**Background**
Our laboratory develops neural processors and needs a four-wheeled research rover to demonstrate them. It drives over taped carpet and smooth floor, looks at the floor and learns from a reward signal sent by radio. We build it ourselves, five a year. Trained staff always attend it.

**Goals**
- Drive at about 0.4 m/s and turn on the spot, fully laden.
- Carry 2 kg of extra sensors on top, changed without tools.
- Run for 2 hours at a mean 60 W from a 12 V supply on board.
- See the floor from just ahead of the rover up to the horizon, and read floor colours.
- Brake on touching an obstacle in front, and tell the computer which side was touched.
- Stop the wheels by an emergency button, with the computer left running.

**Constraints**
- Size with all leads plugged in: at most 650 mm long, 700 mm wide and 300 mm high, to pass doors and go under our benches.
- At most 17 kg without payload. One person lifts it by its upper structure.
- At least 15 mm clear under the body, for floor seams and cables.
- It houses a mini-ITX computer board, 170 mm square with the standard port opening of 159 x 44.5 mm, and our accelerator card, 80 x 110 mm and 24 mm tall, with M3 holes at 70 x 100 mm.
- Loads without lasting damage: 400 N from a post met head-on at full speed; 115 N sideways on the upper structure; 50 N sideways on the camera.
- Dry rooms, level floors.
- The battery and electronics must be reachable with ordinary hand tools.

## Design

**What the floor and the posts ask**

I budget 13 kg, but expect the finished rover nearer 15 kg, so I size everything for 17 kg with payload. That is 167 N, or 42 N on a mean wheel. A post met at 0.4 m/s brings 0.5 x 17 x 0.4² = 1.4 J.

**1. Turn by skidding, on a wide track**

Car-like front steering can't turn the rover on the spot, so all four wheels are fixed and driven. The price is scrubbing torque. With a 370 mm wheelbase and a 595 mm track, each tread pushes along its path with 0.53 of its friction. At a friction of 0.98 the mean wheel needs 0.53 x 0.98 x 42 N x 0.05 m = 1.1 N m. A 400 mm track would need 1.4 N m. Using the full 700 mm width would save only 9%.

**2. One motor per wheel, all four at the rear**

- Each 12 V gearmotor gives 1.65 N m rated and 4.4 N m at stall. One motor per side would need 2.2 N m continuously, so it loses.
- At 76 rpm a 100 mm wheel runs at 0.40 m/s, so the gearing itself limits the speed.
- Motors at the front axle would sit ahead of the tray, with nothing beneath them. I put all four beside their drivers under the deck.
- The rear pair drives in line through Oldham couplings. The front pair drives through 6.35 mm pitch chain, 1:1.
- Eighteen teeth let the chain straddle the front cross member. The upper run's underside is 65.4 mm above the floor, over a wear strip whose top is at 64. Sixteen teeth would lower it to 63.4, into the strip.
- Rated chain pull is 1.65 / 0.0183 = 90 N. A bearing on the motor shaft's tip, in the chain mount, shares it with the gearbox.
- The mount slides 6.5 mm rearward, more than a pitch, so a worn chain can lose two links.

**3. Box rails that hold the wheel bearings**

Two 25 x 50 x 3 mm rails in 6061-T6 and two 25 mm square cross members make the frame. A folded sheet side would give one thin wall for an overhung wheel. A box gives two walls, and one turned block passes through both and holds two flanged 608 bearings in line.

The most heavily loaded wheel carries about 50 N and skids sideways with 42 N. At the outer bearing, 20 mm inboard of the tread's middle, the 8 mm axle sees 50 x 20 + 42 x 50 = 3,100 N mm. Over 50 mm³ that is 62 MPa. At a stall the chain pulls a front axle with 240 N, 32 mm inboard of the inner bearing: 240 x 32 / 50 mm³ = 154 MPa. 303 stainless yields at about 240, and its fatigue limit in turning is near that too.

**4. An upright lead battery ahead of the middle**

Two hours at 60 W take 120 Wh. A 12 V, 17 Ah block stores 204 Wh nominally, about 140 at this rate. A 12 Ah block would give about 100 and fail. Lithium would save some kilograms, but needs protection and supervised charging, and the mass limit doesn't call for it.

Standing upright, the block takes only 77 mm of length. Lying down, it would take the wireless bridge's place. It stands 73.5 mm ahead of the middle and balances the motors and computer behind. It also stands 106.5 mm to the right, so the right wheels carry about 55% of the weight. I accept that to leave the power board beside it.

**5. A deck that is also the handle**

One folded 3 mm sheet in 5052-H32 carries the computer case and has four legs outside the rails. The front feet are forks that slide onto studs, and two screws lock the rear feet. The deck comes off by an 18 mm pull and a lift, yet can't lift off by itself. The stack ends at 177 + 3 + 3 + 74 + 9 = 266 mm.

The rover's weight centres about 35 mm ahead of the deck's top, so hands on the deck alone would let the nose drop. A 12 x 20 mm bar on each side reaches 105 mm ahead of the deck's top, 70 past the weight's centre. If a jerk doubles the 167 N, each bar carries 167 N, 68 mm ahead of its front screw: 167 x 68 / 800 mm³ = 14 MPa. With the screws 42 mm apart, the front one bears on the 3 mm sheet with 167 + 270 = 437 N, or 29 MPa. The heavier right side adds a tenth to both, still far below the sheet's 190.

**6. A bumper that gives 12 mm, then bears on the rails**

Two springs of 3.5 N/mm start at 14 N together and end at 98 N. Over 12 mm they take 0.67 J, half the blow. The braked motors and the foam take the rest. After 12 mm the plate meets the rail noses.

The core is a 25 x 2 mm tube on a 486 mm span. At 400 N in its middle it sees 400 x 486 / 4 / 770 mm³ = 63 MPa, of about 240 in 6061-T6. The 10 mm pins run in 10.6 mm bores, so they can skew when only one end is hit.

The plate is 622 mm wide, like the wheels. Cut to the rails' 558 mm, it would leave each wheel 32 mm outside it, free to strike a post unsensed. At 400 N on its very end the overhang sees 400 x 32 / 75 mm³ = 171 MPa, of about 190.

**7. A camera that looks under the foam**

The camera tilts 25° down behind a notch 90 mm wide and 13 mm high in the bumper plate. The foam's underside leaves it about 4° above the horizon. Objects under 37 mm high would pass through an open notch unsensed, so a bar of 1 x 1 mm closes its foot and hides about 2° of the view, which is the floor from about 67 to 91 mm ahead of the foam. The springs' full 98 N would bow it 3.6 mm and stretch it with about 610 MPa, of about 760 in half-hard 304. At the notch's edges it also bends past its yield, so even this can leave it a little bowed. A heavier knock can spoil it, and it is then replaced. At 50 N sideways the 4 mm arm sees 50 x 51 mm / 28.3 mm³ = 90 MPa at its outer saddle screw, of about 190.

**8. Two ways to stop**

Each bumper switch is normally closed and read by both drivers, so either one brakes all four motors. The stop button drops a relay on each side, which shorts that side's motor supply through a resistor. The computer is fused apart from the motors and stays on. With all motors stalled the rover draws about 27 A, so the battery leads are 4 mm². The model has no fuse ahead of them yet; one must be added at the battery's plus terminal before release. Clips hold the bumper's leads clear of the chains.

**Making five a year**

- Milled, turned or sawn 6061: frame, bearing blocks, mounts, wheels, deck grips and case front. No piece justifies a mould.
- Laser cut and folded 5052: tray, deck, battery walls, case body, bumper plate, rear plate and arms. Bends have an inside radius of one thickness.
- Turned and milled 7075, hard anodised against chain wear: sprockets.
- Turned 303: axles and bumper pins.
- Laser cut 304 sheet, half hard: notch bar.
- Powder-printed PA12: power cover and both saddles.
- Routed ABS: lid. Milled or turned acetal: bumper guides and tilt wheel.
- Rubber on woven backing, riveted and cemented: treads.
- Coiled stainless wire: bumper springs. Foam profile, cut to length: bumper sleeve.
- Populated FR4 boards: two motor drivers and the power board.
- Bought: motors, bearings, couplings, chains, battery, computer parts, camera, sensor, bridge, aerial, switches and fasteners.

**Assembly and service**

1. Join the rails and cross members on dowelled brackets.
2. Fit the bearing blocks and axles.
3. Rivet the battery box to the tray and hang the tray.
4. Fit the motors, sprockets and chains.
5. Fit the boards, bridge, camera and aerial.
6. Rivet the notch bar to the bumper plate, then fit the switches, bumper and rear plate.
7. Screw the grips and the computer to the deck and slide the deck on.
8. Fit the wheels, then the battery.

The battery lifts straight out ahead of the deck. To reach the motors, unplug the deck and free its leads, remove two screws, loosen two thumb nuts, draw it back and lift it off.

**Check against the brief**

The model that follows still lacks the battery fuse asked for above, and the front feelers and drive guards asked for below. They hold up its release.

- Size: met. 583 mm long including the rear leads, 622 wide, 266 high.
- Mass: met by estimate, 13 to 15 kg, which leaves 2 kg for the missing guards and feelers; to be weighed. Above 15 kg the laden rover passes the 17 kg that I size for, and those sums must be redone.
- Clearance: met, 21.7 mm under the rivets.
- Speed: met, just under 0.4 m/s on the level.
- Turning laden: open, and to be tested. The mean wheel is within its rating, but I estimate 1.7 N m at the rear wheels on the grippiest floor, against 1.65. That is 3% over, for the length of a turn. At 4.4 N m to stall the rover will turn, but the rear motors may overheat: they need a higher rating, or drivers that limit how long a turn lasts. The motors' heat over repeated turns must be measured.
- Payload: met, on hook-and-loop strips on the lid. Its 3 mm field sees 20 N x 224 / 4 / 333 mm³ = 3 MPa, of about 40 in ABS.
- Two hours at 60 W: met by calculation, 2.3 hours with a new battery. Once it has lost a seventh of its capacity, it must be replaced.
- View: near floor met, as the camera's axis meets it just ahead of the foam, but for the strip that the notch bar hides until the rover moves. The horizon is unobstructed, but the lens must see 25° above its axis, and past the bar across the notch; to be tested.
- Floor colours: to be tested, with a sensor that looks down from 48 mm.
- Computer board and card: met, both fit the case. Side by side they take 170 + 110 = 280 mm of its 330, and the card on its posts 34 mm of the 74 in height.
- 400 N post: core met; plate and arms to be tested. I estimate 10 to 14 mm to stop, so the foam may be needed.
- Front contact: sensed across the full 622 mm, the camera's notch included; missed for overhangs more than 77 mm above the floor. Braking is to be tested with the motors connected. The front from 77 to 266 mm up needs feelers on the switch circuits, placed clear of the camera's view and the battery's way out.
- 115 N sideways: to be tested. The deck's corner reliefs may yield from about 129 N.
- 50 N on the camera: arm met; its screws in the nylon to be tested.
- Emergency stop: to be tested with the motors connected.
- Lifting: to be tested. The grips reach past the weight's centre and are strong enough by calculation; the balance in the hands must be tried.
- Access: met, as hex keys open the battery's terminals, the deck, the lid and the power cover.
- Five a year: met, no moulds.

Two weak spots remain in the drive. Chains, sprockets and couplings can be reached by a finger, and trained attendance alone doesn't excuse that. They need fixed guards that only a tool removes; room for them beside the leads is to be worked out. Each motor's torque passes through single set screws on shaft flats, and they need a stall test.

design.py (build123d, millimetres) builds the pieces and their assembly, and ends with product, the parts list, where each made piece names the folder of its shop programs. Part 1 of 3:

FILE: design.py
"""Four-wheeled, skid-steered research rover. x points to the bumper, y to the left, z up."""
from math import cos, radians, sin, sqrt, tan

from build123d import *


SIDES = (1, -1)  # left, right
X, Y, Z = Vector(1, 0, 0), Vector(0, 1, 0), Vector(0, 0, 1)
CLEAR = {2: 2.4, 3: 3.4, 4: 4.5, 5: 5.5}  # clearance holes, ISO 273 medium
PITCH = {2: 0.4, 3: 0.5, 4: 0.7, 5: 0.8}
CLINCH_HOLE = {3: 4.2, 4: 5.4}
LEAD_IN = 0.5

# Wheels
WHEEL_D, WHEEL_W, WHEEL_Y = 100, 27, 284
AXLE_X, AXLE_Z = 185, WHEEL_D / 2
TREAD_T, TREAD_W, TREAD_WRAP = 4, 22.6, 359
BACKING_T = 1.5  # the woven carcass under the rubber, which the rivets hold
DRUM_D, RIM_BORE, LIP_D, LIP_W = WHEEL_D - 2 * (TREAD_T + BACKING_T), 84, 97, 2
WEB_BACK, WEB_FRONT, HUB_D, HUB_BACK = 13, 19, 18, 2
SPOKES, WINDOW_AT, WINDOW_R, WINDOW_CORNER = 6, 39, 17.5, 3.5
RIVET_D, RIVET_HOLE, RIVET_GRIP = 3, 3.1, (DRUM_D - RIM_BORE) / 2 + BACKING_T
RIVET_WELL = 6  # the rubber is cut clear of the heads, which lie 2.2 under its face
RIVET_ANGLES = (9, 60, 120, 180, 240, 300, 351)  # from the tread's seam
SIPE_W, SIPE_L, SIPE_STEP = 3, 16, 7.5
SIPE_ANGLES = [k * SIPE_STEP for k in range(3, 46) if k * SIPE_STEP not in RIVET_ANGLES]

# Frame
RAIL_W, RAIL_H, RAIL_WALL, RAIL_R = 25, 50, 3, 2
RAIL_IN, RAIL_END = 254, 254
RAIL_NOSE = 250  # set back by 4 for the bumper's stroke
WALL_THREAD = 3  # M3 in the walls of the tubes, one diameter deep
RAIL_Y, RAIL_OUT, RAIL_L = RAIL_IN + RAIL_W / 2, RAIL_IN + RAIL_W, RAIL_END + RAIL_NOSE
RAIL_LOW = AXLE_Z - RAIL_H / 2
CROSS, CROSS_WALL, CROSS_R = 25, 3, 2
CROSS_X = (137.5, -222.5)
CORNER_T, CORNER_H, CORNER_SPIGOT, CORNER_PIN = 5, 48, 25, 13
CORNER_THREAD, CORNER_ACCESS = (8.5, 10), 10  # the middle screw's tapped and drilled depths, and its way in through the rail's outer wall
DOWEL_D, DOWEL_L, DOWEL_AT, DOWEL_SEAT, DOWEL_HOLE = 3, 8, 18.5, 2.98, 3.1  # pressed in the corner bracket, free in the rail
CLEAT_L, CLEAT_H = 16, 12
SLIP, SPIGOT_R = 0.4, 3  # play and corners of the spigots in the tubes
CROSS_L = 2 * (RAIL_IN - CORNER_T)
REAR_PLUG_L, PLUG_SCREW, END_GAP, GUIDE_L, GUIDE_SCREW = 20, 12, 5, 35, 28
GUIDE_THREAD, REAR_PLUG_THREAD = (11, 14), (8.5, 10)  # tapped and drilled depths
END_T, END_HOLE = 3, 7  # end plates, with their holes above the middle in front and below it behind
NOTCH_H, NOTCH_W, NOTCH_CORNER = 13, 90, 5  # the camera looks ahead through the plate, under the foam
NOTCH_BAR, NOTCH_TAB, NOTCH_RIVET_Z, NOTCH_RIVET_Y = 1, (8, 64), 4, (50, 60)  # a bar as thin as a wire closes the notch's foot; its tabs' height and outer end
BUMPER_W = 2 * (WHEEL_Y + WHEEL_W)  # as wide as the wheels, so that none meets a post unsensed
TRAY_T, TRAY_HALF, TRAY_LIP, TRAY_LIP_HALF = 1.5, 275, 13.5, 205
TRAY_FRONT, TRAY_REAR, TRAY_Z = CROSS_X[0] + CROSS / 2, CROSS_X[1] - CROSS / 2, RAIL_LOW - TRAY_T
TRAY_SCREW_X = (-210, -95, 20, 135)
TRAY_CORNER, TRAY_VENT = 3, (60, 54, 8)  # air for the drivers
HANGER_Y, HANGER_D, HANGER_L = 90, 10, (RAIL_H - CROSS) / 2

# Wheel bearings: F608ZZ, 8 x 22 x 7 with a 25 x 1.5 flange
AXLE_D, AXLE_FIT, BEARING_D, BEARING_W, BEARING_LIP_D, BEARING_LIP, RING_D = 8, 7.99, 22, 7, 25, 1.5, 12
BEARING_SEAT = 21.99  # M7, a light press for the inboard bearing
FLOAT_SEAT, FLOAT = 22.02, 0.4  # G7, where the outboard bearing slides, and how far its flange stands off the block
BLOCK_D, BLOCK_FIT, BLOCK_FLANGE_D, BLOCK_FLANGE, BLOCK_BOLT_R = 28, 27.97, 48, 5, 19.5
BLOCK_Y, BLOCK_L = RAIL_IN - BLOCK_FLANGE, RAIL_W + BLOCK_FLANGE
BLOCK_BOLTS = [(BLOCK_BOLT_R * cos(radians(a)), BLOCK_BOLT_R * sin(radians(a))) for a in (45, 135, 225, 315)]
SPACER_BORE = 8.1
BEARING_SPACER_L = BLOCK_L + FLOAT - 2 * (BEARING_W - BEARING_LIP)
WHEEL_SPACER_L = WHEEL_Y + HUB_BACK - RAIL_OUT - FLOAT - BEARING_LIP
KEY, KEY_L, KEY_DEPTH, KEYWAY_TO = 2, 10, 1.2, 5  # DIN 6885 A 2 x 2 x 10
WASHER_D, WASHER_T = 16, 2

# Chain drive: ANSI 25, 18 teeth on both sprockets
CHAIN_Y, CHAIN_PITCH, CHAIN_SPAN, ROLLER_D, CHAIN_INSIDE, CHAIN_OUTSIDE, LINK_H, LINK_WAIST = 219, 6.35, 50, 3.3, 3.2, 6.4, 5.8, 4
TEETH, TOOTH_W, SPROCKET_D, SEAT_R = 18, 2.8, 39.8, 1.7
SEAT_ANGLE, FLANK_R = 130, 9  # tooth gap to ISO 606
EASE_H, EASE_W = 3, 0.6  # the teeth thin toward their tips, to find the chain
PITCH_R = CHAIN_PITCH / 2 / sin(radians(180 / TEETH))
SEAT_END = X.rotate(Axis.Z, 180 - SEAT_ANGLE / 2)  # from a seat's centre to where its flank begins
FLANK_CENTRE = X * PITCH_R + SEAT_END * (SEAT_R + FLANK_R)
BOSS_D, BOSS_L, SET_SCREW_AT = 20, 14, 5.5
MOTOR_SPROCKET_L, MOTOR_SET_SCREW_AT = 10, 4
COLLAR_Y = CHAIN_Y + TOOTH_W / 2
AXLE_Y = COLLAR_Y - BOSS_L  # the axle's inner end
COLLAR_END = BLOCK_Y - BEARING_LIP - AXLE_Y
AXLE_L = WHEEL_Y + WEB_FRONT - 0.5 - AXLE_Y
KEY_AT = WHEEL_Y + (HUB_BACK + WEB_FRONT) / 2 - AXLE_Y
AXLE_FLAT, AXLE_FLAT_L, AXLE_THREAD, AXLE_DRILLED = 3.5, 11, 10, 13
COUPLER_D, COUPLER_L, COUPLER_GRIP = 25, 32, 11  # Oldham coupling, and how far each shaft goes in
WEAR_W, WEAR_T, WEAR_L = 10, 1.5, 250  # strips on the tray and the front cross member, on which the slack run slides

# Gearmotors: 37 mm body, six M3 on a 31 circle, 6 mm D-shaft 7 off centre
GEARBOX_D, GEARBOX_L, MOTOR_L, MOTOR_OFFSET, MOTOR_BOLT_R = 37, 26.5, 72.5, 7, 15.5
SHAFT_D, SHAFT_L, SHAFT_FLAT, MOTOR_BOSS_D, MOTOR_BOSS_L = 6, 22, 2.5, 12, 6
MOTOR_HOLES = [(MOTOR_OFFSET + MOTOR_BOLT_R * cos(radians(a)), MOTOR_BOLT_R * sin(radians(a))) for a in (30, 150, 210, 330, 90, 270)]
CHAIN_BOLTS, REAR_BOLTS = MOTOR_HOLES[:4], MOTOR_HOLES[1:3] + MOTOR_HOLES[4:]
TIP_D, TIP_W, TIP_RING, TIP_SEAT, TIP_SHOULDER = 13, 5, 8.2, 12.99, 11  # bearing 686 on the tip of each chain motor's shaft
TIP_Y = COLLAR_Y + 0.8
CHAIN_MOTOR = (AXLE_X - CHAIN_SPAN * CHAIN_PITCH, TIP_Y + TIP_W - SHAFT_L)  # x, and y of its face
REAR_MOTOR = (-AXLE_X, AXLE_Y + 2 * COUPLER_GRIP - COUPLER_L - SHAFT_L)
BRACKET_L, BRACKET_H, BRACKET_FOOT, BRACKET_T, BRACKET_BORE = 28, 45, 30, 5, 12.5
BRACKET_X = CROSS_X[1] + CROSS / 2
BRACKET_HOLES = [(s * u, REAR_MOTOR[0] - BRACKET_X + v) for s in SIDES for u, v in REAR_BOLTS]  # for a left or a right motor
BRACKET_SCREWS = [(-7, 19), (7, 19)]

# Chain mounts, which slide on the rails' inner walls; x is measured from the motor's shaft
MOUNT_H, MOUNT_WALL, MOUNT_LEG, MOUNT_END, MOUNT_ROW = 25, 6, (22.5, 32.5), 73, 7
MOUNT_SCREW_X, MOUNT_THREAD, WASHER_M3 = (40, 61), (10.5, 13), 0.5
TAKE_UP, SLACK_OFF = 6.5, 1.5  # rearward by more than a pitch, and forward to close the chain
PLATE_T, PLATE_BACK, PLATE_CORNER = 3, 26, 3
MOUNT_DEPTH, MOUNT_ARM = RAIL_IN - CHAIN_MOTOR[1] - PLATE_T, RAIL_IN - TIP_Y  # from the rail to the motor plate, and to the bearing's face
PLATE_SCREWS = [(sum(MOUNT_LEG) / 2, s * MOUNT_ROW) for s in SIDES]
MOUNT_SCREWS = [(CHAIN_MOTOR[0] + x, s * MOUNT_ROW) for x in MOUNT_SCREW_X for s in SIDES]

# Battery: 12 V 17 Ah block with M5 terminals
BATTERY_W, BATTERY_L, BATTERY_H, BATTERY_AT = 77, 181, 167, (73.5, -106.5)
TERMINAL_X, TERMINAL_Y, TERMINAL_Z, LUG_T = 25.5, 76.5, 155, 1
WAVE_T = 0.5  # DIN 137 washers lock the terminals
MINUS_LUG_L, MINUS_LUG_ANGLE, PLUS_LUG_L = 46, 50, 24
FENCE_T, FENCE_H, FENCE_CORNER = 1.5, 71, 2
FENCE_FOOT, FENCE_RIVET, FENCE_PLAY = 14, 8.5, (1, 2.5)  # the play at the ends clears the rivets' heads
LONG_FENCE, SHORT_FENCE = (BATTERY_L + 2 * FENCE_PLAY[1], (-65, 0, 65)), (74, (-25, 25))  # length, rivets
CORNER_TAB, CORNER_TAB_Z, TAB_RIVET, TAB_RIVET_Z = 16, (25, 68), 10, (35, 60)  # tabs close the four walls into a box
BATTERY_PAD, BATTERY_PAD_X = 3, 20  # mated hook-and-loop strips hold it down

# Deck; holes are (x, y or z, diameter), from the middle of its underside
DECK_T, DECK_L, DECK_X, DECK_Z, DECK_LIP = 3, 224, -147, 177, 22
DECK_IN = RAIL_OUT + 0.3
DECK_FLAT = (DECK_L / 2 - 2 * DECK_T, DECK_IN - DECK_T)
FOOT_Z, FOOT_X, STUD_L, LEG_CORNER = 62, (10, -246), 45, 6
FORK_NECK, FORK_L, FORK_MOUTH = 6, 18, 10  # the front feet slide forward onto their studs and the rear screws lock them, so the deck bears the rover's weight
LEG_OUTLINE = [(-DECK_FLAT[0], -DECK_T), (-112, -7), (-112, -127), (-89, -127), (-89, -100), (-78, -57), (-59, -23), (36, -23), (158, -132), (171, -123), (112, -14), (112, -7), (DECK_FLAT[0], -DECK_T)]
LEG_HOLES = [(95, -32, 30), (113, -60, 28), (131, -82, 20), (146, -98, 12), (67, -26, 18), (-97, -19, 15), (-82, -13, 9), (-75, -26, 12), (-67, -12, 8),
             *[(-53 + 15 * k, -13.5, 11) for k in range(8) if k != 6]]  # the top row stands clear of the bend, and leaves room for a grip's screw
LEG_SLOT = (-93, -55, 48, 16, 78)  # x, z, length, width, tilt
GRIP_T, GRIP_H, GRIP_Z, GRIP_CORNER, GRIP_EDGE, GRIP_THREAD = 12, 20, -13.5, 6, 2, (8.5, 10)
GRIP_SCREW_X, GRIP_X = (37, 79), (27, 217)  # the grips end 70 ahead of the rover's weight
LIP_HOLE_D, LIP_HOLE_Z, LIP_HOLE_STEP, LIP_HOLES = 8, -12, 20, 27
WING_FRONT = [(-1, 257, 28), (1, 199, 18), (0, 172, 20), (9, 224, 18), (39, 232, 32), (30, 190, 24), (35, 263, 16), (66, 259, 22), (83, 231, 36), (60, 201, 30), (93, 264, 14), (54, 170, 18)]
WING_REAR = [(-41, 238, 36), (-65, 208, 25), (-26, 186, 27), (-86, 234, 30), (-67, 260, 22), (-16, 214, 16), (-94, 263, 14)]
DECK_WINDOW, DECK_WINDOW_STEP = (78, 88, 12), (88, 98)  # six, under the case
GROMMET_AT, GROMMET_HOLE = (-89, -186), 22
STOP_AT, MAIN_AT, RESET_AT, CHARGE_AT = (-43, 240), (-85, 240), (-35, 200), (-80, 200)
STOP_HOLE, MAIN_HOLE, RESET_HOLE, JACK_HOLE = 16.2, (19.2, 12.9), 10.2, 8.2

# Computer case; places are from the middle of its underside
PAD_W, PAD_T, PAD_CORNER, PAD_EDGE, PAD_OUT = 26, 3, 3, 9, 23  # feet that stand out from under the case's ends
CASE_L, CASE_W, CASE_H, CASE_X = 224, 332, 74, -128
CASE_T = 1.2  # an ATX port shield clips into 0.94 to 1.32, so the rim of its opening is masked from the powder
CASE_Z = DECK_Z + DECK_T + PAD_T
PAD_X, PAD_Y, HEAD_HOLE = 75, 156, 9  # where the feet are screwed to the case, and the deck's holes for those heads
CASE_MOUNTS, CASE_FEET = [[(e * PAD_X, s * y) for e in SIDES for s in SIDES] for y in (PAD_Y, PAD_Y + PAD_OUT)]
FRONT_LIP, FRONT_CORNER = 2, 7
FRONT_T, FRONT_SKIN, FRONT_RIM, FRAME_CORNER = 12, 3.5, 7, 2
GROOVE_Z, GROOVE_H, GROOVE_DEPTH = 24, 18, 2
LAMP_Y, LAMP_HOLE = -142, 10.2
FRONT_SCREW_X = CASE_L / 2 - 7
FLOOR_SCREW_Y, END_SCREW_Z = (-100, 0, 100), (18, 58)
TAB_W, TAB_L, TAB_NUT = 20, 15, 9.5
LID_T, BAND_H, BAND_Y = 3, 6, 117
LID_SCREW_Y = (-145, -50, 50, 145)
DIMPLE_D, DIMPLE_DEPTH, DIMPLE_Y, DIMPLE_STEP, DIMPLES = 24, 4, 146, 50, 4
RELIEF_D, RELIEF_BORE, RELIEF_H = 112, 74, 1
STRIP_L, STRIP_W, STRIP_T, STRIP_Y = 104, 26, 1.5, 81
VENT_L, VENT_W, VENT_STEP, VENTS, VENT_Z = 46, 3, (54, 7), (3, 4), 39
SINK_D = 6.8  # ISO 10642 M3
PORT_W, PORT_H, PORT_Y, PORT_Z = 159, 44.5, 8.24, 30  # ATX port opening, off the board's middle toward hole F
FAN, FAN_T, FAN_HOLES, FAN_Y, FAN_Z = 40, 10, 32, (-106, -62), 32
FAN_SLOT, FAN_SLOTS = 5, ((0, 37), (7, 34), (-7, 34), (14, 22), (-14, 22))  # width, and each height and length
INLET_Y, INLET_Z = -142, 24
POST_H, PCB_T, BOARD_CORNER, BOARD_HOLE = 10, 1.6, 2, 3.2
POST_D = 5.4  # the wide standoff, which seats a board with 4 mm holes
ITX, ITX_AT = 170, (-25, 50)  # mini-ITX, with its ports to the rear
ITX_HOLES = [(-74.84, -78.65), (-51.98, 78.83), (80.1, -78.65), (80.1, 78.83)]  # mini-ITX holes C, F, H and J
USB_Y, LAN_Y, SOCKET_Z = (-53, -31, -9, 13), 37, 12  # on the computer board
DISK_AT, DISK_SCREW, DISK_Z = (45, 45), 22, 4
CARD, CARD_AT, CARD_HOLES = (80, 110), (-42, -95), [(x, y) for x in (-35, 35) for y in (-50, 50)]
REGULATOR, REGULATOR_AT, REGULATOR_HOLES = (45, 100), (35, -95), [(x, y) for x in (-18, 18) for y in (-45, 45)]
CASE_POSTS = [(ax + x, ay + y) for (ax, ay), holes in ((ITX_AT, ITX_HOLES), (CARD_AT, CARD_HOLES), (REGULATOR_AT, REGULATOR_HOLES)) for x, y in holes]
REAR_TABS = [(TAB_NUT - CASE_L / 2, y) for y in LID_SCREW_Y]
END_TABS = [(0, s * (CASE_W / 2 - TAB_NUT)) for s in SIDES]
LID_SCREWS = REAR_TABS + END_TABS + [(FRONT_SCREW_X, y) for y in LID_SCREW_Y]

# Bumper
STROKE = 12  # brakes and springs take 10 to 14 to stop the laden rover from 0.4 m/s; the foam takes what is over
BUMPER_X, BUMPER_Z = RAIL_NOSE + STROKE, AXLE_Z + END_HOLE
FOAM_D, FOAM_L = 40, 486
FOAM_BACK, FOAM_BORE, CORE_D, CORE_WALL = 15, 24.2, 25, 2  # the flat toward the plate, and the core that carries a knock to the rails
ARM_EYE = FOAM_BACK + 1  # the sleeve stands off the plate, so that the core can flex
CORE_PLUG_L, CORE_PLUG_HEAD, CORE_PLUG_D = 14, 2, 20.7
ARM_T, ARM_H, ARM_CORNER = 4, 28, 4
PIN_D, PIN_HEAD_D, PIN_HEAD, PIN_THREAD, PIN_DRILLED = 10, 14, 3, 11, 14
GUIDE_BORE = 10.6  # the pins can skew, so that a bump on one end doesn't wedge them
PIN_FLATS = 12  # for the spanner that holds it while its screw is tightened
PIN_L = GUIDE_L + STROKE
SPRING_D, SPRING_WIRE, SPRING_COILS, SPRING_FREE = 12, 1.4, 8, 33  # 3.5 N/mm
SPRING_SEAT, SPRING_BORE, SPRING_AT = 19, 13, -11  # a pocket of its own under the pin, which so bears over the guide's whole length
SPRING_L = SPRING_SEAT + STROKE
SWITCH_X, SWITCH_Z, SWITCH_T, PLUNGER_D = 234, 60, 9.5, 4
SWITCH_HOLES, SWITCH_FIXING, SWITCH_BACK = (-9, 9), 7, 14  # its screws and its back, behind its middle

# Boards on the tray, with their plugs placed from each board's middle
DRIVER, DRIVER_AT, DRIVER_POST = (84, 80), [(-166, s * 48) for s in SIDES], 8
DRIVER_HOLES = [(x, y) for x in (-38, 38) for y in (-36, 36)]
DRIVER_SUPPLY, DRIVER_MOTORS, DRIVER_ENCODERS = (31, 21), [(-35, 21), (-35, -21)], [(16, 33), (16, -33)]
DRIVER_BUMPER, DRIVER_LINK = (34, -15), (34, -23)
POWER, POWER_AT, POWER_POST = (46, 107), (90, 78.5), 45
POWER_HOLES = [(x, y) for x in (-18.5, 18.5) for y in (-49, 49)]
POWER_Z = RAIL_LOW + POWER_POST + PCB_T
POWER_REAR = dict(left=37.5, right=24, computer=10.5, main=-3, bridge=-14, stop=-22.6, reset=-31.2, charge=-39.8)
BATTERY_POLE = 4.76
FUSES = dict(left=(3.5, 0.5), right=(17, 0.5), logic=(-5, 0.5), charge=(5, -26))  # mini blade fuses

# The power board's cover, and the wireless bridge
COVER_W, COVER_L, COVER_H, COVER_CORNER, COVER_EDGE = 52, 113, 28, 5, 1
COVER_WALL, COVER_BOSS, COVER_SEAT, COVER_SINK = 2, 9, 3, 6.2
REAR_GATE = (88, 16)  # width and height of the opening for the plugs
BATTERY_GATE, COVER_VENT, COVER_VENT_Z = (26, 22), (88, 9), 15
PLUG_WINDOW, PLUG_WINDOW_AT, FUSE_WINDOW = (9, 54, 2), (-15, 17), (6, 14, 1)
BRIDGE, BRIDGE_AT, BRIDGE_PAD = (132, 112, 32), (-51, -138), 2
BRIDGE_LAN, BRIDGE_DC, BRIDGE_AERIAL = 0, 28, 54  # sockets along its left side
PLUG_GRIP, DC_BOOT = 18, (14, 7)
CLIPS, DECK_CLIP = [((-15, 16), 90), ((-80, 16), 90), ((-88, 100), 0)], (59, 152)  # cable clips on the tray, with their turn, and under the deck
LEAD_CLIP_Y, LEAD_CLIP_Z = (205, -40, -120, -205), 46  # behind the front cross member, to keep the bumper's leads off the chains
CLAMP_AT, CLAMP_EYE, CLAMP_BORE, CLAMP_T = (-68, 118), 13, 12.4, 2  # the clamp for the supply leads, on its post

# Camera and aerial, on the front cross member
CAMERA_WALL, AERIAL_WALL = 6, 4
SADDLE_PLAY, SADDLE_SEAT, SADDLE_SINK = 0.8, 4, 6.5
CAMERA_SADDLE_W, NOSE_L, NOSE_H, NOSE_TIP, NOSE_RIDGE = 24, 34, 16, 3, -14
PILOT, INSERT_HOLE = (2.3, 10), (6, 9)  # for 2.9 tapping screws and an M5 heat-set insert
CAMERA_X, CAMERA_Z = 218, 56
PEG_D, PEG_AT = 3, 8  # the peg by which the wheel turns the camera
CAMERA_TILT = 25  # it sees from the floor under the bumper up to the horizon
LENS_DROP, LENS_OUT = 15, 13  # below its pivot, and out from its foot
CAMERA_ARM_T, CAMERA_ARM_H, CAMERA_ARM_END, CAMERA_EYE = 4, 14, 153, 18
CAMERA_ARM_SCREWS, SENSOR_SCREWS, SENSOR_X = (158, 167), (176, 183), 182
DISC_D, DISC_T, DISC_RIM, DISC_RIM_W, DISC_WINDOW_D, DISC_WINDOW_R = 62, 3, 3, 8, 12, 19
AERIAL_Y, AERIAL_SCREW_Y, AERIAL_SADDLE, AERIAL_BASE, AERIAL_DROP, AERIAL_H = 92, 74, (66, 104), 12, 24, 56
CROSS_TOP = AXLE_Z + CROSS / 2


# Features that many pieces share

def at(point, way=Z, across=None):
    """A place whose z axis points along way."""
    way = Vector(way)
    return Location(Plane(Vector(point), x_dir=across or (X if abs(way.X) < 0.5 and abs(way.Z) > 0.5 else Z.cross(way).cross(-way)), z_dir=way))


def slab(x0, x1, y0, y1, z0, z1, mode=Mode.ADD):
    with Locations(((x0 + x1) / 2, (y0 + y1) / 2, (z0 + z1) / 2)):
        Box(abs(x1 - x0), abs(y1 - y0), abs(z1 - z0), mode=mode)


def rods(d, length, points, way=Z, mode=Mode.ADD):
    with Locations(*[at(p, way) for p in points]):
        Cylinder(d / 2, length, align=(Align.CENTER, Align.CENTER, Align.MIN), mode=mode)


def holes(d, depth, points, way=Z):
    rods(d, depth, points, way, Mode.SUBTRACT)


def tapped(d, thread, drilled, points, way=Z):
    """Blind threads, with the tap drill's hole and point below them."""
    core = d - PITCH[d]
    holes(d, thread, points, way)
    holes(core, drilled, points, way)
    with Locations(*[at(Vector(p) + Vector(way) * drilled, way) for p in points]):
        Cone(core / 2, 0, core / 2 / tan(radians(70)), align=(Align.CENTER, Align.CENTER, Align.MIN), mode=Mode.SUBTRACT)


def turned(*profile, mode=Mode.ADD):
    """Revolves (diameter, z) points about the z axis."""
    with BuildSketch(Plane.XZ) as half:
        with BuildLine():
            Polyline(*[(d / 2, z) for d, z in profile], close=True)
        make_face()
    revolve(half.sketch, Axis.Z, mode=mode)


def pad(w, l, r, z0, z1, centre=(0, 0), mode=Mode.ADD):
    with BuildSketch(Plane.XY.offset(z0)) as outline:
        with Locations(centre):
            RectangleRounded(w, l, r)
    extrude(outline.sketch, z1 - z0, mode=mode)


def fold(centre, first, second, length, t):
    """A right-angled bend of inside radius t, from one direction round to the other."""
    with BuildSketch(Plane(Vector(centre), x_dir=first, z_dir=first.cross(second))) as quarter:
        Circle(2 * t)
        Circle(t, mode=Mode.SUBTRACT)
        Rectangle(2 * t, 2 * t, align=Align.MIN, mode=Mode.INTERSECT)
    extrude(quarter.sketch, length / 2, both=True)


def pierce(table):
    for u, v, d in table:
        with Locations((u, v)):
            Circle(d / 2, mode=Mode.SUBTRACT)


def spigot(part, w, l, z0, z1):
    """A plug for a box section, with a lead-in at its tip."""
    pad(w - SLIP, l - SLIP, SPIGOT_R, z0, z1)
    chamfer(part.faces().sort_by(Axis.Z)[-1].edges(), LEAD_IN)


# Frame

def rail_holes():
    """(diameter, x, z, through both walls) from the inner face, and the x of the holes in the underside."""
    rise = FOOT_Z - AXLE_Z
    inner = [(BLOCK_D, s * AXLE_X, 0, True) for s in SIDES] + [(5, FOOT_X[0], rise, True), (CLEAR[5], FOOT_X[1], rise, True)]
    inner += [(WALL_THREAD, s * AXLE_X + x, z, False) for s in SIDES for x, z in BLOCK_BOLTS]
    inner += [(CLEAR[5], x, 0, False) for x in CROSS_X] + [(DOWEL_HOLE, x, s * DOWEL_AT, False) for x in CROSS_X for s in SIDES]
    inner += [(WALL_THREAD, x, z, False) for x, z in MOUNT_SCREWS]
    inner += [(WALL_THREAD, SWITCH_X - SWITCH_FIXING, SWITCH_Z - AXLE_Z + z, False) for z in SWITCH_HOLES]
    under = [(WALL_THREAD, x) for x in TRAY_SCREW_X] + [(CLEAR[4], RAIL_NOSE - GUIDE_SCREW), (CLEAR[4], PLUG_SCREW - RAIL_END)]
    return inner, under


def make_left_rail():
    inner, under = rail_holes()
    with BuildPart() as rail:
        with BuildSketch(Plane.YZ.offset(-RAIL_END)):
            RectangleRounded(RAIL_W, RAIL_H, RAIL_R)
            Rectangle(RAIL_W - 2 * RAIL_WALL, RAIL_H - 2 * RAIL_WALL, mode=Mode.SUBTRACT)
        extrude(amount=RAIL_L)
        for d, x, z, through in inner:
            holes(d, RAIL_W if through else RAIL_WALL, [(x, -RAIL_W / 2, z)], Y)
        for d, x in under:
            holes(d, RAIL_WALL, [(x, 0, -RAIL_H / 2)])
        holes(CORNER_ACCESS, RAIL_WALL, [(x, RAIL_W / 2, 0) for x in CROSS_X], -Y)
    return rail.part


def make_right_rail():
    with BuildPart() as rail:
        add(make_left_rail())
        mirror(about=Plane.XZ, mode=Mode.REPLACE)
    return rail.part


def cross_tube():
    with BuildSketch(Plane.XZ) as section:
        RectangleRounded(CROSS, CROSS, CROSS_R)
        Rectangle(CROSS - 2 * CROSS_WALL, CROSS - 2 * CROSS_WALL, mode=Mode.SUBTRACT)
    extrude(section.sketch, CROSS_L / 2, both=True)
    holes(WALL_THREAD, CROSS_WALL, [(0, s * HANGER_Y, -CROSS / 2) for s in SIDES])
    holes(CLEAR[4], CROSS_WALL, [(0, s * SPIGOT_SCREW_Y, CROSS / 2) for s in SIDES], -Z)


SPIGOT_SCREW_Y = RAIL_IN - CORNER_PIN
BRACKET_BOLTS = [(s * (REAR_MOTOR[1] + BRACKET_T - v), u) for s in SIDES for u, v in BRACKET_SCREWS]  # y, and z from the axles


def make_cross_member():
    with BuildPart() as member:
        cross_tube()
        holes(WALL_THREAD, CROSS_WALL, [(0, y, CROSS / 2) for y in (0, AERIAL_SCREW_Y)], -Z)
    return member.part


def make_rear_cross_member():
    with BuildPart() as member:
        cross_tube()
        holes(CLEAR[4], CROSS, [(-CROSS / 2, y, z) for y, z in BRACKET_BOLTS], X)
    return member.part


def make_corner_bracket():
    with BuildPart() as bracket:
        pad(CORNER_H, CROSS, RAIL_R, 0, CORNER_T)
        spigot(bracket, CROSS - 2 * CROSS_WALL, CROSS - 2 * CROSS_WALL, CORNER_T, CORNER_T + CORNER_SPIGOT)
        holes(DOWEL_SEAT, CORNER_T, [(s * DOWEL_AT, 0, 0) for s in SIDES])
        tapped(5, *CORNER_THREAD, [(0, 0, 0)])
        holes(4, CROSS, [(-CROSS / 2, 0, CORNER_PIN)], X)
    return bracket.part


def make_corner_cleat():
    with BuildPart() as cleat:
        Box(CROSS, CLEAT_L, CLEAT_H)
        Hole(CLEAR[4] / 2)
    return cleat.part


def make_rear_plug():
    floor = -(RAIL_H - 2 * RAIL_WALL - SLIP) / 2
    with BuildPart() as plug:
        pad(RAIL_H, RAIL_W, RAIL_R, -END_GAP, 0)
        spigot(plug, RAIL_H - 2 * RAIL_WALL, RAIL_W - 2 * RAIL_WALL, 0, REAR_PLUG_L)
        holes(5, END_GAP + REAR_PLUG_L, [(-END_HOLE, 0, -END_GAP)])  # rear plate
        holes(5, RAIL_W, [(FOOT_Z - AXLE_Z, -RAIL_W / 2, RAIL_END + FOOT_X[1])], Y)  # deck foot
        tapped(4, *REAR_PLUG_THREAD, [(floor, 0, PLUG_SCREW)], X)
    return plug.part


def end_plate(width):
    pad(RAIL_H, width, RAIL_R, 0, END_T)
    holes(CLEAR[5], END_T, [(END_HOLE, s * RAIL_Y, 0) for s in SIDES])


def make_bumper_plate():
    with BuildPart() as plate:
        end_plate(BUMPER_W)
        pad(2 * NOTCH_H, NOTCH_W, NOTCH_CORNER, 0, END_T, (-RAIL_H / 2, 0), Mode.SUBTRACT)
        holes(RIVET_HOLE, END_T, [(NOTCH_RIVET_Z - RAIL_H / 2, s * y, 0) for s in SIDES for y in NOTCH_RIVET_Y])
    return plate.part


def make_notch_bar():
    """It lies on z = 0, against the bumper plate, with the plate's foot at x = 0."""
    t, side, (high, end) = NOTCH_BAR, NOTCH_W / 2, NOTCH_TAB
    with BuildPart() as bar:
        slab(0, t, -side - 1, side + 1, 0, t)
        for s in SIDES:
            slab(0, high, s * side, s * end, 0, t)
        fillet(bar.edges().filter_by(Axis.Z).group_by(Axis.X)[1], NOTCH_CORNER)
        holes(RIVET_HOLE, t, [(NOTCH_RIVET_Z, s * y, 0) for s in SIDES for y in NOTCH_RIVET_Y])
    return bar.part


def make_rear_plate():
    """No wider than the rails, so that the deck can slide back past it."""
    with BuildPart() as plate:
        end_plate(2 * RAIL_OUT)
    return plate.part


def fence_places():
    """The four walls round the battery, each with its foot turned outward."""
    (x, y), dx, dy = BATTERY_AT, BATTERY_W / 2 + FENCE_PLAY[0], BATTERY_L / 2 + FENCE_PLAY[1]
    return ([Location((x + s * dx, y, RAIL_LOW), -90 * s) for s in SIDES], [Location((x, y + s * dy, RAIL_LOW), 90 - 90 * s) for s in SIDES])


FENCE_RIVETS = [(place * Location((x, FENCE_RIVET, FENCE_T))).position for places, (_, row) in zip(fence_places(), (LONG_FENCE, SHORT_FENCE)) for place in places for x in row]
TAB_RIVETS = [(s * (BATTERY_W / 2 + FENCE_PLAY[0] - TAB_RIVET), z) for s in SIDES for z in TAB_RIVET_Z]  # in a short wall
MOTORS = [(x, y, s) for x, y in (CHAIN_MOTOR, REAR_MOTOR) for s in SIDES]
DRIVER_POSTS = [(ax + x, ay + y) for ax, ay in DRIVER_AT for x, y in DRIVER_HOLES]
POWER_POSTS = [(POWER_AT[0] + x, POWER_AT[1] + y) for x, y in POWER_HOLES]
TRAY_SCREWS = [(x, s * RAIL_Y) for s in SIDES for x in TRAY_SCREW_X]
HANGERS = [(x, s * HANGER_Y) for x in CROSS_X for s in SIDES]


def make_tray():
    t = TRAY_T
    with BuildPart() as tray:
        with BuildSketch():
            with Locations(((TRAY_FRONT + TRAY_REAR) / 2, 0)):
                RectangleRounded(TRAY_FRONT - TRAY_REAR - 4 * t, 2 * TRAY_HALF, TRAY_CORNER)
            pierce([(x, y, CLEAR[WALL_THREAD]) for x, y in TRAY_SCREWS + HANGERS])
            pierce([(p.X, p.Y, RIVET_HOLE) for p in FENCE_RIVETS])
            pierce([(x, y, CLINCH_HOLE[3]) for x, y in DRIVER_POSTS] + [(x, y, CLEAR[3]) for x, y in POWER_POSTS + [CLAMP_AT]])
            with Locations(*DRIVER_AT):
                RectangleRounded(*TRAY_VENT, mode=Mode.SUBTRACT)
        extrude(amount=t)
        for x, s in ((TRAY_FRONT, 1), (TRAY_REAR, -1)):
            fold((x - 2 * s * t, 0, 2 * t), -Z, X * s, 2 * TRAY_LIP_HALF, t)
            slab(x - s * t, x, -TRAY_LIP_HALF, TRAY_LIP_HALF, 2 * t, TRAY_LIP)
    return tray.part


def make_sleeve(d, bore, length):
    with BuildPart() as sleeve:
        turned((bore, 0), (d, 0), (d, length), (bore, length))
    return sleeve.part


def make_tray_hanger():
    return make_sleeve(HANGER_D, CLEAR[WALL_THREAD], HANGER_L)


def battery_wall(length, rivets):
    t = FENCE_T
    slab(-length / 2, length / 2, 2 * t, FENCE_FOOT, 0, t)
    fold((0, 2 * t, 2 * t), -Z, -Y, length, t)
    with BuildSketch(Plane.XZ) as face:
        with Locations((0, 2 * t)):
            Rectangle(length, FENCE_H - 2 * t, align=(Align.CENTER, Align.MIN))
        fillet(face.vertices().group_by(Axis.Y)[-1], FENCE_CORNER)
    extrude(face.sketch, -t)
    holes(RIVET_HOLE, t, [(x, FENCE_RIVET, 0) for x in rivets])


def make_long_battery_wall():
    t, end, (low, high) = FENCE_T, LONG_FENCE[0] / 2, CORNER_TAB_Z
    with BuildPart() as wall:
        battery_wall(*LONG_FENCE)
        for s in SIDES:
            fold((s * end, -t, (low + high) / 2), Y, X * s, high - low, t)
            slab(s * (end + t), s * (end + 2 * t), -CORNER_TAB, -t, low, high)
            holes(RIVET_HOLE, t, [(s * (end + t), -TAB_RIVET, z) for z in TAB_RIVET_Z], X * s)
    return wall.part


def make_short_battery_wall():
    with BuildPart() as wall:
        battery_wall(*SHORT_FENCE)
        holes(RIVET_HOLE, FENCE_T, [(x, 0, z) for x, z in TAB_RIVETS], Y)
    return wall.part


# Wheel joints

def make_bearing_block():
    c = LEAD_IN
    with BuildPart() as block:
        turned((BEARING_SEAT + 2 * c, 0), (BLOCK_FLANGE_D, 0), (BLOCK_FLANGE_D, BLOCK_FLANGE), (BLOCK_FIT, BLOCK_FLANGE), (BLOCK_FIT, BLOCK_L - c),
               (BLOCK_FIT - 2 * c, BLOCK_L), (FLOAT_SEAT + 2 * c, BLOCK_L), (FLOAT_SEAT, BLOCK_L - c), (FLOAT_SEAT, BLOCK_L - BEARING_W), (BEARING_SEAT, BLOCK_L - BEARING_W), (BEARING_SEAT, c))
        holes(CLEAR[WALL_THREAD], BLOCK_FLANGE, [(x, y, 0) for x, y in BLOCK_BOLTS])
    return block.part


def make_axle():
    c = LEAD_IN
    with BuildPart() as axle:
        turned((0, 0), (AXLE_FIT - 2 * c, 0), (AXLE_FIT, c), (AXLE_FIT, BOSS_L), (RING_D, BOSS_L), (RING_D, COLLAR_END), (AXLE_FIT, COLLAR_END),
               (AXLE_FIT, AXLE_L - c), (AXLE_FIT - 2 * c, AXLE_L), (0, AXLE_L))
        slab(AXLE_FLAT, AXLE_D, -AXLE_D, AXLE_D, 0, AXLE_FLAT_L, Mode.SUBTRACT)
        with BuildSketch(Plane((AXLE_D / 2 - KEY_DEPTH, 0, KEY_AT), x_dir=Z, z_dir=X)):
            SlotOverall(KEY_L, KEY)
        extrude(amount=KEY, mode=Mode.SUBTRACT)
        tapped(3, AXLE_THREAD, AXLE_DRILLED, [(0, 0, AXLE_L)], -Z)
    return axle.part


def make_bearing_spacer():
    return make_sleeve(RING_D, SPACER_BORE, BEARING_SPACER_L)


def make_wheel_spacer():
    return make_sleeve(RING_D, SPACER_BORE, WHEEL_SPACER_L)


def make_hub_washer():
    return make_sleeve(WASHER_D, CLEAR[3], WASHER_T)


def wheel_window():
    with BuildSketch() as window:
        Circle(RIM_BORE / 2)
        with Locations((WINDOW_AT, 0)):
            Circle(WINDOW_R, mode=Mode.INTERSECT)
        fillet([v for v in window.vertices() if abs(v.Y) > WINDOW_R / 2], WINDOW_CORNER)
    return window.sketch


def radial(angle):
    return Vector(cos(radians(angle)), sin(radians(angle)), 0)


def make_wheel():
    w, c = WHEEL_W, LEAD_IN
    with BuildPart() as wheel:
        turned((AXLE_D + 2 * c, HUB_BACK), (HUB_D, HUB_BACK), (HUB_D, WEB_BACK), (RIM_BORE, WEB_BACK), (RIM_BORE, 0), (LIP_D, 0), (LIP_D, LIP_W), (DRUM_D, LIP_W),
               (DRUM_D, w - LIP_W), (LIP_D, w - LIP_W), (LIP_D, w - c), (LIP_D - 2 * c, w), (RIM_BORE + 2 * c, w), (RIM_BORE, w - c), (RIM_BORE, WEB_FRONT), (AXLE_D, WEB_FRONT), (AXLE_D, HUB_BACK + c))
        with BuildSketch(Plane.XY.offset(WEB_BACK)):
            with PolarLocations(0, SPOKES):
                add(wheel_window())
        extrude(amount=WEB_FRONT - WEB_BACK, mode=Mode.SUBTRACT)
        slab(0, KEYWAY_TO, -KEY / 2, KEY / 2, 0, w, Mode.SUBTRACT)
        for angle in RIVET_ANGLES:
            holes(RIVET_HOLE, 5, [radial(angle) * (RIM_BORE / 2 - 1) + Z * w / 2], radial(angle))
    return wheel.part


def band(d, t, rivet_hole):
    """A strip wrapped round a drum, with a hole at each rivet."""
    with BuildSketch(Plane.XZ.rotated((0, 0, (360 - TREAD_WRAP) / 2))) as section:
        with Locations(((d + t) / 2, 0)):
            Rectangle(t, TREAD_W)
    revolve(section.sketch, Axis.Z, TREAD_WRAP)
    for angle in RIVET_ANGLES:
        holes(rivet_hole, t + 2, [radial(angle) * (d / 2 - 1)], radial(angle))


def make_tread_backing():
    with BuildPart() as backing:
        band(DRUM_D, BACKING_T, RIVET_HOLE)
    return backing.part


def make_tread():
    bed = WHEEL_D - 2 * TREAD_T
    with BuildPart() as tread:
        band(bed, TREAD_T, RIVET_WELL)
        with BuildSketch(*[Plane(radial(a) * (bed / 2 - 1), x_dir=Z, z_dir=radial(a)) for a in SIPE_ANGLES]):
            SlotOverall(SIPE_L, SIPE_W)
        extrude(amount=TREAD_T + 2, mode=Mode.SUBTRACT)
    return tread.part


def tooth_gap():
    """From one tooth's tip down to a roller's seat on the x axis and up again: (point, arc radius to it; positive turns right)."""
    root, tip_r, toward = X * PITCH_R + SEAT_END * SEAT_R, SPROCKET_D / 2, FLANK_CENTRE.normalized()
    along = (tip_r ** 2 + FLANK_CENTRE.length ** 2 - FLANK_R ** 2) / (2 * FLANK_CENTRE.length)
    tip = toward * along + toward.cross(Z) * sqrt(tip_r ** 2 - along ** 2)
    return [(Vector(tip.X, -tip.Y), None), (Vector(root.X, -root.Y), -FLANK_R), (root, SEAT_R), (tip, -FLANK_R)]


def make_sprocket(bore, length, screw_at):
    gap, c = tooth_gap(), LEAD_IN
    outline = [(p.rotate(Axis.Z, k * 360 / TEETH), r or -SPROCKET_D / 2) for k in range(TEETH) for p, r in gap]
    with BuildPart() as sprocket:
        with BuildSketch(Plane.XY.offset(length - TOOTH_W)):
            with BuildLine():
                for (a, _), (b, r) in zip([outline[-1]] + outline, outline):
                    RadiusArc(a, b, r)
            make_face()
            Circle(bore / 2 + c, mode=Mode.SUBTRACT)
        extrude(amount=TOOTH_W)
        for face, inward in ((length - TOOTH_W, 1), (length, -1)):
            turned((SPROCKET_D - 2 * EASE_H, face), (SPROCKET_D + EASE_H, face + 1.5 * EASE_W * inward), (SPROCKET_D + EASE_H, face), mode=Mode.SUBTRACT)
        turned((bore, 0), (BOSS_D, 0), (BOSS_D, length), (bore + 2 * c, length), (bore, length - c))
        holes(4, BOSS_D, [(0, 0, screw_at)], X)
    return sprocket.part


def make_wheel_sprocket():
    return make_sprocket(AXLE_D, BOSS_L, SET_SCREW_AT)


def make_motor_sprocket():
    return make_sprocket(SHAFT_D, MOTOR_SPROCKET_L, MOTOR_SET_SCREW_AT)


def make_motor_bracket():
    """Its foot lies on z = 0, against the rear cross member."""
    with BuildPart() as bracket:
        with BuildSketch(Plane.YZ):
            Rectangle(BRACKET_FOOT, BRACKET_T, align=Align.MIN)
            Rectangle(BRACKET_T, BRACKET_H, align=Align.MIN)
        extrude(amount=BRACKET_L / 2, both=True)
        holes(BRACKET_BORE, BRACKET_T, [(0, 0, REAR_MOTOR[0] - BRACKET_X)], Y)
        holes(CLEAR[3], BRACKET_T, [(x, 0, z) for x, z in BRACKET_HOLES], Y)
        holes(4, BRACKET_T, [(x, y, 0) for x, y in BRACKET_SCREWS])
    return bracket.part


def make_chain_mount():
    """Its foot lies on z = 0, against the rail. The leg passes between the chain's runs, and the arm carries the bearing that takes their pull."""
    half, (back, front), c = MOUNT_H / 2, MOUNT_LEG, LEAD_IN
    with BuildPart() as mount:
        slab(back, MOUNT_END, -half, half, 0, MOUNT_WALL)
        slab(back, front, -half, half, 0, MOUNT_DEPTH)
        with BuildSketch(Plane.XY.offset(MOUNT_ARM)):
            Circle(half)
            Rectangle(back, MOUNT_H, align=(Align.MIN, Align.CENTER))
        extrude(amount=-MOUNT_WALL)
        turned((0, 0), (TIP_SHOULDER, 0), (TIP_SHOULDER, MOUNT_ARM - TIP_W), (TIP_SEAT, MOUNT_ARM - TIP_W), (TIP_SEAT, MOUNT_ARM - c), (TIP_SEAT + 2 * c, MOUNT_ARM), (0, MOUNT_ARM), mode=Mode.SUBTRACT)
        with BuildSketch():
            with Locations(*[(x + (TAKE_UP - SLACK_OFF) / 2, s * MOUNT_ROW) for x in MOUNT_SCREW_X for s in SIDES]):
                SlotCenterToCenter(TAKE_UP + SLACK_OFF, CLEAR[WALL_THREAD])
        extrude(amount=MOUNT_WALL, mode=Mode.SUBTRACT)
        tapped(4, *MOUNT_THREAD, [(x, y, MOUNT_DEPTH) for x, y in PLATE_SCREWS], -Z)
    return mount.part


def make_motor_plate():
    """The motor's shaft is its origin, and the gearbox lies toward -x."""
    with BuildPart() as plate:
        with BuildSketch():
            with Locations((-PLATE_BACK, 0)):
                RectangleRounded(PLATE_BACK + MOUNT_LEG[1], MOUNT_H, PLATE_CORNER, align=(Align.MIN, Align.CENTER))
            pierce([(0, 0, BRACKET_BORE)] + [(-u, v, CLEAR[3]) for u, v in CHAIN_BOLTS] + [(x, y, CLEAR[4]) for x, y in PLATE_SCREWS])
        extrude(amount=PLATE_T)
    return plate.part


# Deck and computer case

def make_deck():
    t, (flat_x, flat_y) = DECK_T, DECK_FLAT
    with BuildPart() as deck:
        with BuildSketch():
            Rectangle(2 * flat_x, 2 * flat_y)
            pierce([(x, s * y, d) for x, y, d in WING_FRONT for s in SIDES] + [(x, -y, d) for x, y, d in WING_REAR])
            with GridLocations(*DECK_WINDOW_STEP, 2, 3):
                RectangleRounded(*DECK_WINDOW, mode=Mode.SUBTRACT)
            pierce([(*GROMMET_AT, GROMMET_HOLE), (*STOP_AT, STOP_HOLE), (*RESET_AT, RESET_HOLE), (*CHARGE_AT, JACK_HOLE)])
            pierce([(CASE_X - DECK_X + x, y, d) for row, d in ((CASE_MOUNTS, HEAD_HOLE), (CASE_FEET, CLINCH_HOLE[4])) for x, y in row])
            with Locations(MAIN_AT):
                Rectangle(*MAIN_HOLE, mode=Mode.SUBTRACT)
        extrude(amount=t)
        for s in SIDES:
            fold((0, s * flat_y, -t), Z, Y * s, 2 * flat_x, t)
            with BuildSketch(Plane.XZ.offset(-s * (DECK_IN + t / 2))) as legs:
                Polygon(*LEG_OUTLINE, align=None)
                fillet([v for v in legs.vertices() if v.Y < -DECK_LIP], LEG_CORNER)
                pierce(LEG_HOLES + [(x - DECK_X, FOOT_Z - DECK_Z, CLEAR[5]) for x in FOOT_X] + [(x, GRIP_Z, CLEAR[5]) for x in GRIP_SCREW_X])
                with Locations((FOOT_X[0] - DECK_X, FOOT_Z - DECK_Z)):
                    Polygon(*[(x, e * w / 2) for e in SIDES for w, x in ((CLEAR[5], 0), (CLEAR[5], FORK_NECK), (FORK_MOUTH, FORK_L))[::-e]], align=None, mode=Mode.SUBTRACT)
                with Locations(LEG_SLOT[:2]):
                    SlotOverall(*LEG_SLOT[2:], mode=Mode.SUBTRACT)
            extrude(amount=t / 2, both=True)
            fold((s * flat_x, 0, -t), Z, X * s, 2 * flat_y, t)
            with BuildSketch(Plane.YZ.offset(s * (DECK_L - t) / 2)):
                with Locations((0, -DECK_LIP / 2)):
                    Rectangle(2 * flat_y, DECK_LIP - 2 * t)
                pierce([((k - LIP_HOLES // 2) * LIP_HOLE_STEP, LIP_HOLE_Z, LIP_HOLE_D) for k in range(LIP_HOLES)])
            extrude(amount=t / 2, both=True)
    return deck.part


def make_deck_grip():
    """It lies on z = 0, against the deck's side, and its y is the deck's x."""
    back, front = GRIP_X
    with BuildPart() as grip:
        pad(GRIP_H, front - back, GRIP_CORNER, 0, GRIP_T, (0, (back + front) / 2))
        for k in (0, -1):
            fillet(grip.faces().sort_by(Axis.Z)[k].edges(), GRIP_EDGE)
        tapped(5, *GRIP_THREAD, [(0, x, 0) for x in GRIP_SCREW_X])
    return grip.part


def make_case_pad():
    """Its screw into the case is its origin."""
    with BuildPart() as foot:
        pad(PAD_W, PAD_OUT + 2 * PAD_EDGE, PAD_CORNER, 0, PAD_T, (0, PAD_OUT / 2))
        holes(CLEAR[4], PAD_T, [(0, 0, 0), (0, PAD_OUT, 0)])
    return foot.part


def make_case_body():
    t, rear, side, front = CASE_T, -CASE_L / 2, CASE_W / 2, CASE_L / 2 - FRONT_LIP
    tabs = [(Vector(rear, y), X) for y in LID_SCREW_Y] + [(Vector(0, s * side), -Y * s) for s in SIDES]
    with BuildPart() as body:
        with BuildSketch():
            with Locations((rear + 2 * t, 0)):
                Rectangle(front - rear - 2 * t, CASE_W - 4 * t, align=(Align.MIN, Align.CENTER))
            pierce([(x, y, POST_D) for x, y in CASE_POSTS] + [(x, y, CLINCH_HOLE[4]) for x, y in CASE_MOUNTS])
            pierce([(FRONT_SCREW_X, y, CLEAR[3]) for y in FLOOR_SCREW_Y])
        extrude(amount=t)
        for s in SIDES:  # end walls with their vents
            fold(((rear + 2 * t + front) / 2, s * (side - 2 * t), 2 * t), -Z, Y * s, front - rear - 2 * t, t)
            with BuildSketch(Plane.XZ.offset(-s * (side - t / 2))):
                Polygon((rear + 2 * t, 2 * t), (front, 2 * t), (front, CASE_H), (rear, CASE_H), (rear, 4 * t), align=None)
                with Locations((0, VENT_Z)), GridLocations(*VENT_STEP, *VENTS):
                    SlotOverall(VENT_L, VENT_W, mode=Mode.SUBTRACT)
                pierce([(FRONT_SCREW_X, z, CLEAR[3]) for z in END_SCREW_Z])
            extrude(amount=t / 2, both=True)
        fold((rear + 2 * t, 0, 2 * t), -Z, -X, CASE_W - 4 * t, t)
        with BuildSketch(Plane.YZ.offset(rear)):  # rear wall
            with Locations((0, 2 * t)):
                Rectangle(CASE_W - 4 * t, CASE_H - 2 * t, align=(Align.CENTER, Align.MIN))
            with Locations((ITX_AT[1] + PORT_Y, PORT_Z)):
                Rectangle(PORT_W, PORT_H, mode=Mode.SUBTRACT)
            pierce([(INLET_Y, INLET_Z, JACK_HOLE)])
            for y in FAN_Y:
                with Locations((y, FAN_Z)), GridLocations(FAN_HOLES, FAN_HOLES, 2, 2):
                    Circle(CLEAR[3] / 2, mode=Mode.SUBTRACT)
                for z, length in FAN_SLOTS:
                    with Locations((y, FAN_Z + z)):
                        SlotOverall(length, FAN_SLOT, mode=Mode.SUBTRACT)
        extrude(amount=t)
        for root, inward in tabs:  # tabs for the lid, each between two reliefs
            along = Z.cross(inward)
            with Locations(Location(Plane(root + Z * CASE_H, x_dir=inward))):
                Box(t, TAB_W + 2 * t, 2 * t + 1, align=(Align.MIN, Align.CENTER, Align.MAX), mode=Mode.SUBTRACT)
            with Locations(Location(Plane(root + Z * (CASE_H - 2 * t), x_dir=inward))):
                Box(t, TAB_W, 1, align=(Align.MIN, Align.CENTER, Align.MAX))
            fold(root + inward * 2 * t + Z * (CASE_H - 2 * t), -inward, Z, TAB_W, t)
            with Locations(Location(Plane(root + inward * 2 * t + Z * CASE_H, x_dir=inward))):
                Box(TAB_L - 2 * t, TAB_W, t, align=(Align.MIN, Align.CENTER, Align.MAX))
        holes(CLINCH_HOLE[3], t, [(x, y, CASE_H) for x, y in REAR_TABS + END_TABS], -Z)
    return body.part


def lid_section(bottom):
    """Across the case: a low field between two raised bands."""
    low, high, side = LID_T, LID_T + BAND_H, CASE_W / 2
    half = [(side, bottom), (side, high), (BAND_Y, high), (BAND_Y - BAND_H, low)]
    return half + [(-y, z) for y, z in reversed(half)]


def case_front_face():
    with BuildSketch() as face:
        Polygon(*[(y, CASE_H + z) for y, z in lid_section(-CASE_H)], align=None)
        fillet([v for v in face.vertices() if abs(v.X) == BAND_Y - BAND_H], FRONT_CORNER)
    return face.sketch

def make_case_front():
    """Its outer face lies at x = 0."""
    inside_w, inside_h, middle, screw_x = CASE_W - 2 * CASE_T, CASE_H - CASE_T, (CASE_H + CASE_T) / 2, FRONT_SCREW_X - CASE_L / 2
    with BuildPart() as front:
        with BuildSketch(Plane.YZ):
            add(case_front_face())
        extrude(amount=-FRONT_LIP)
        with BuildSketch(Plane.YZ.offset(-FRONT_LIP)):  # the frame that the body and the lid are screwed to
            with Locations((0, middle)):
                RectangleRounded(inside_w, inside_h, FRAME_CORNER)
        extrude(amount=FRONT_LIP - FRONT_T)
        with BuildSketch(Plane.YZ.offset(-FRONT_SKIN)):
            with Locations((0, middle)):
                RectangleRounded(inside_w - 2 * FRONT_RIM, inside_h - 2 * FRONT_RIM, FRONT_CORNER)
        extrude(amount=-FRONT_T, mode=Mode.SUBTRACT)
        slab(-GROOVE_DEPTH, 0, -CASE_W / 2, CASE_W / 2, GROOVE_Z - GROOVE_H / 2, GROOVE_Z + GROOVE_H / 2, Mode.SUBTRACT)
        holes(LAMP_HOLE, FRONT_SKIN, [(0, LAMP_Y, GROOVE_Z)], -X)
        holes(3, FRONT_RIM, [(screw_x, y, CASE_H) for y in LID_SCREW_Y], -Z)
        holes(3, FRONT_RIM, [(screw_x, y, CASE_T) for y in FLOOR_SCREW_Y])
        for s in SIDES:
            holes(3, FRONT_RIM, [(screw_x, s * inside_w / 2, z) for z in END_SCREW_Z], -Y * s)
    return front.part


def lid_top(y):
    return LID_T + BAND_H * (abs(y) > BAND_Y)


def make_lid():
    with BuildPart() as lid:
        with BuildSketch(Plane.YZ.offset(-CASE_L / 2)):
            Polygon(*lid_section(0), align=None)
        extrude(amount=CASE_L - FRONT_LIP)
        with BuildSketch(Plane.XY.offset(LID_T)):
            Circle(RELIEF_D / 2)
            Circle(RELIEF_BORE / 2, mode=Mode.SUBTRACT)
        extrude(amount=RELIEF_H)
        with Locations((0, 0, LID_T + BAND_H)), GridLocations(DIMPLE_STEP, 2 * DIMPLE_Y, DIMPLES, 2):
            Hole(DIMPLE_D / 2, DIMPLE_DEPTH)
        with Locations(*[(x, y, lid_top(y)) for x, y in LID_SCREWS]):
            CounterSinkHole(CLEAR[3] / 2, SINK_D / 2, LID_T + BAND_H, 90)
    return lid.part


# Bumper

def make_bumper_guide():
    floor = -(RAIL_H - 2 * RAIL_WALL - SLIP) / 2
    with BuildPart() as guide:
        spigot(guide, RAIL_H - 2 * RAIL_WALL, RAIL_W - 2 * RAIL_WALL, 0, GUIDE_L)
        holes(GUIDE_BORE, GUIDE_L, [(END_HOLE, 0, 0)])
        holes(SPRING_BORE, SPRING_SEAT, [(SPRING_AT, 0, 0)])
        tapped(4, *GUIDE_THREAD, [(floor, 0, GUIDE_SCREW)], X)
    return guide.part


def make_guide_pin():
    c = LEAD_IN
    with BuildPart() as pin:
        turned((0, -PIN_HEAD), (PIN_HEAD_D, -PIN_HEAD), (PIN_HEAD_D, 0), (PIN_D, 0), (PIN_D, PIN_L - c), (PIN_D - 2 * c, PIN_L), (0, PIN_L))
        for s in SIDES:
            slab(-PIN_HEAD_D, PIN_HEAD_D, s * PIN_FLATS / 2, s * PIN_HEAD_D, -PIN_HEAD, 0, Mode.SUBTRACT)
        tapped(5, PIN_THREAD, PIN_DRILLED, [(0, 0, PIN_L)], -Z)
    return pin.part


def make_bumper_spring():
    return make_sleeve(SPRING_D, SPRING_D - 2 * SPRING_WIRE, SPRING_L)


def make_bumper_arm():
    """Its foot lies on z = 0, and its eye stands at x = 0."""
    t, eye = ARM_T, ARM_EYE
    with BuildPart() as arm:
        slab(2 * t, RAIL_OUT - FOAM_L / 2, -ARM_H / 2, ARM_H / 2, 0, t)
        fillet(arm.edges().filter_by(Axis.Z).group_by(Axis.X)[-1], ARM_CORNER)
        fold((2 * t, 0, 2 * t), -Z, -X, ARM_H, t)
        with BuildSketch(Plane.YZ):
            with Locations((0, 2 * t)):
                Rectangle(ARM_H, eye - 2 * t, align=(Align.CENTER, Align.MIN))
            with Locations((0, eye)):
                Circle(ARM_H / 2)
            Rectangle(ARM_H, 4 * t, mode=Mode.SUBTRACT)
            pierce([(0, eye, CLEAR[5])])
        extrude(amount=t)
        holes(CLEAR[5], t, [(RAIL_Y - FOAM_L / 2, 0, 0)])
    return arm.part


def make_bumper_core():
    return make_sleeve(CORE_D, CORE_D - 2 * CORE_WALL, FOAM_L - 2 * CORE_PLUG_HEAD)


def make_core_plug():
    c = LEAD_IN
    with BuildPart() as plug:
        turned((5, 0), (CORE_D, 0), (CORE_D, CORE_PLUG_HEAD), (CORE_PLUG_D, CORE_PLUG_HEAD), (CORE_PLUG_D, CORE_PLUG_L - c), (CORE_PLUG_D - 2 * c, CORE_PLUG_L), (5, CORE_PLUG_L))
    return plug.part


def make_bumper_sleeve():
    with BuildPart() as sleeve:
        with BuildSketch():
            Circle(FOAM_D / 2)
            Circle(FOAM_BORE / 2, mode=Mode.SUBTRACT)
            split(bisect_by=Plane.XZ.offset(FOAM_BACK), keep=Keep.BOTTOM)
        extrude(amount=FOAM_L)
    return sleeve.part


# Boards, their cover, and the mounts on the cross member

def make_board(size, screws):
    with BuildPart() as board:
        pad(*size, BOARD_CORNER, 0, PCB_T)
        holes(BOARD_HOLE, PCB_T, [(x, y, 0) for x, y in screws])
    return board.part


def make_motor_driver():
    return make_board(DRIVER, DRIVER_HOLES)


def make_power_board():
    return make_board(POWER, POWER_HOLES)
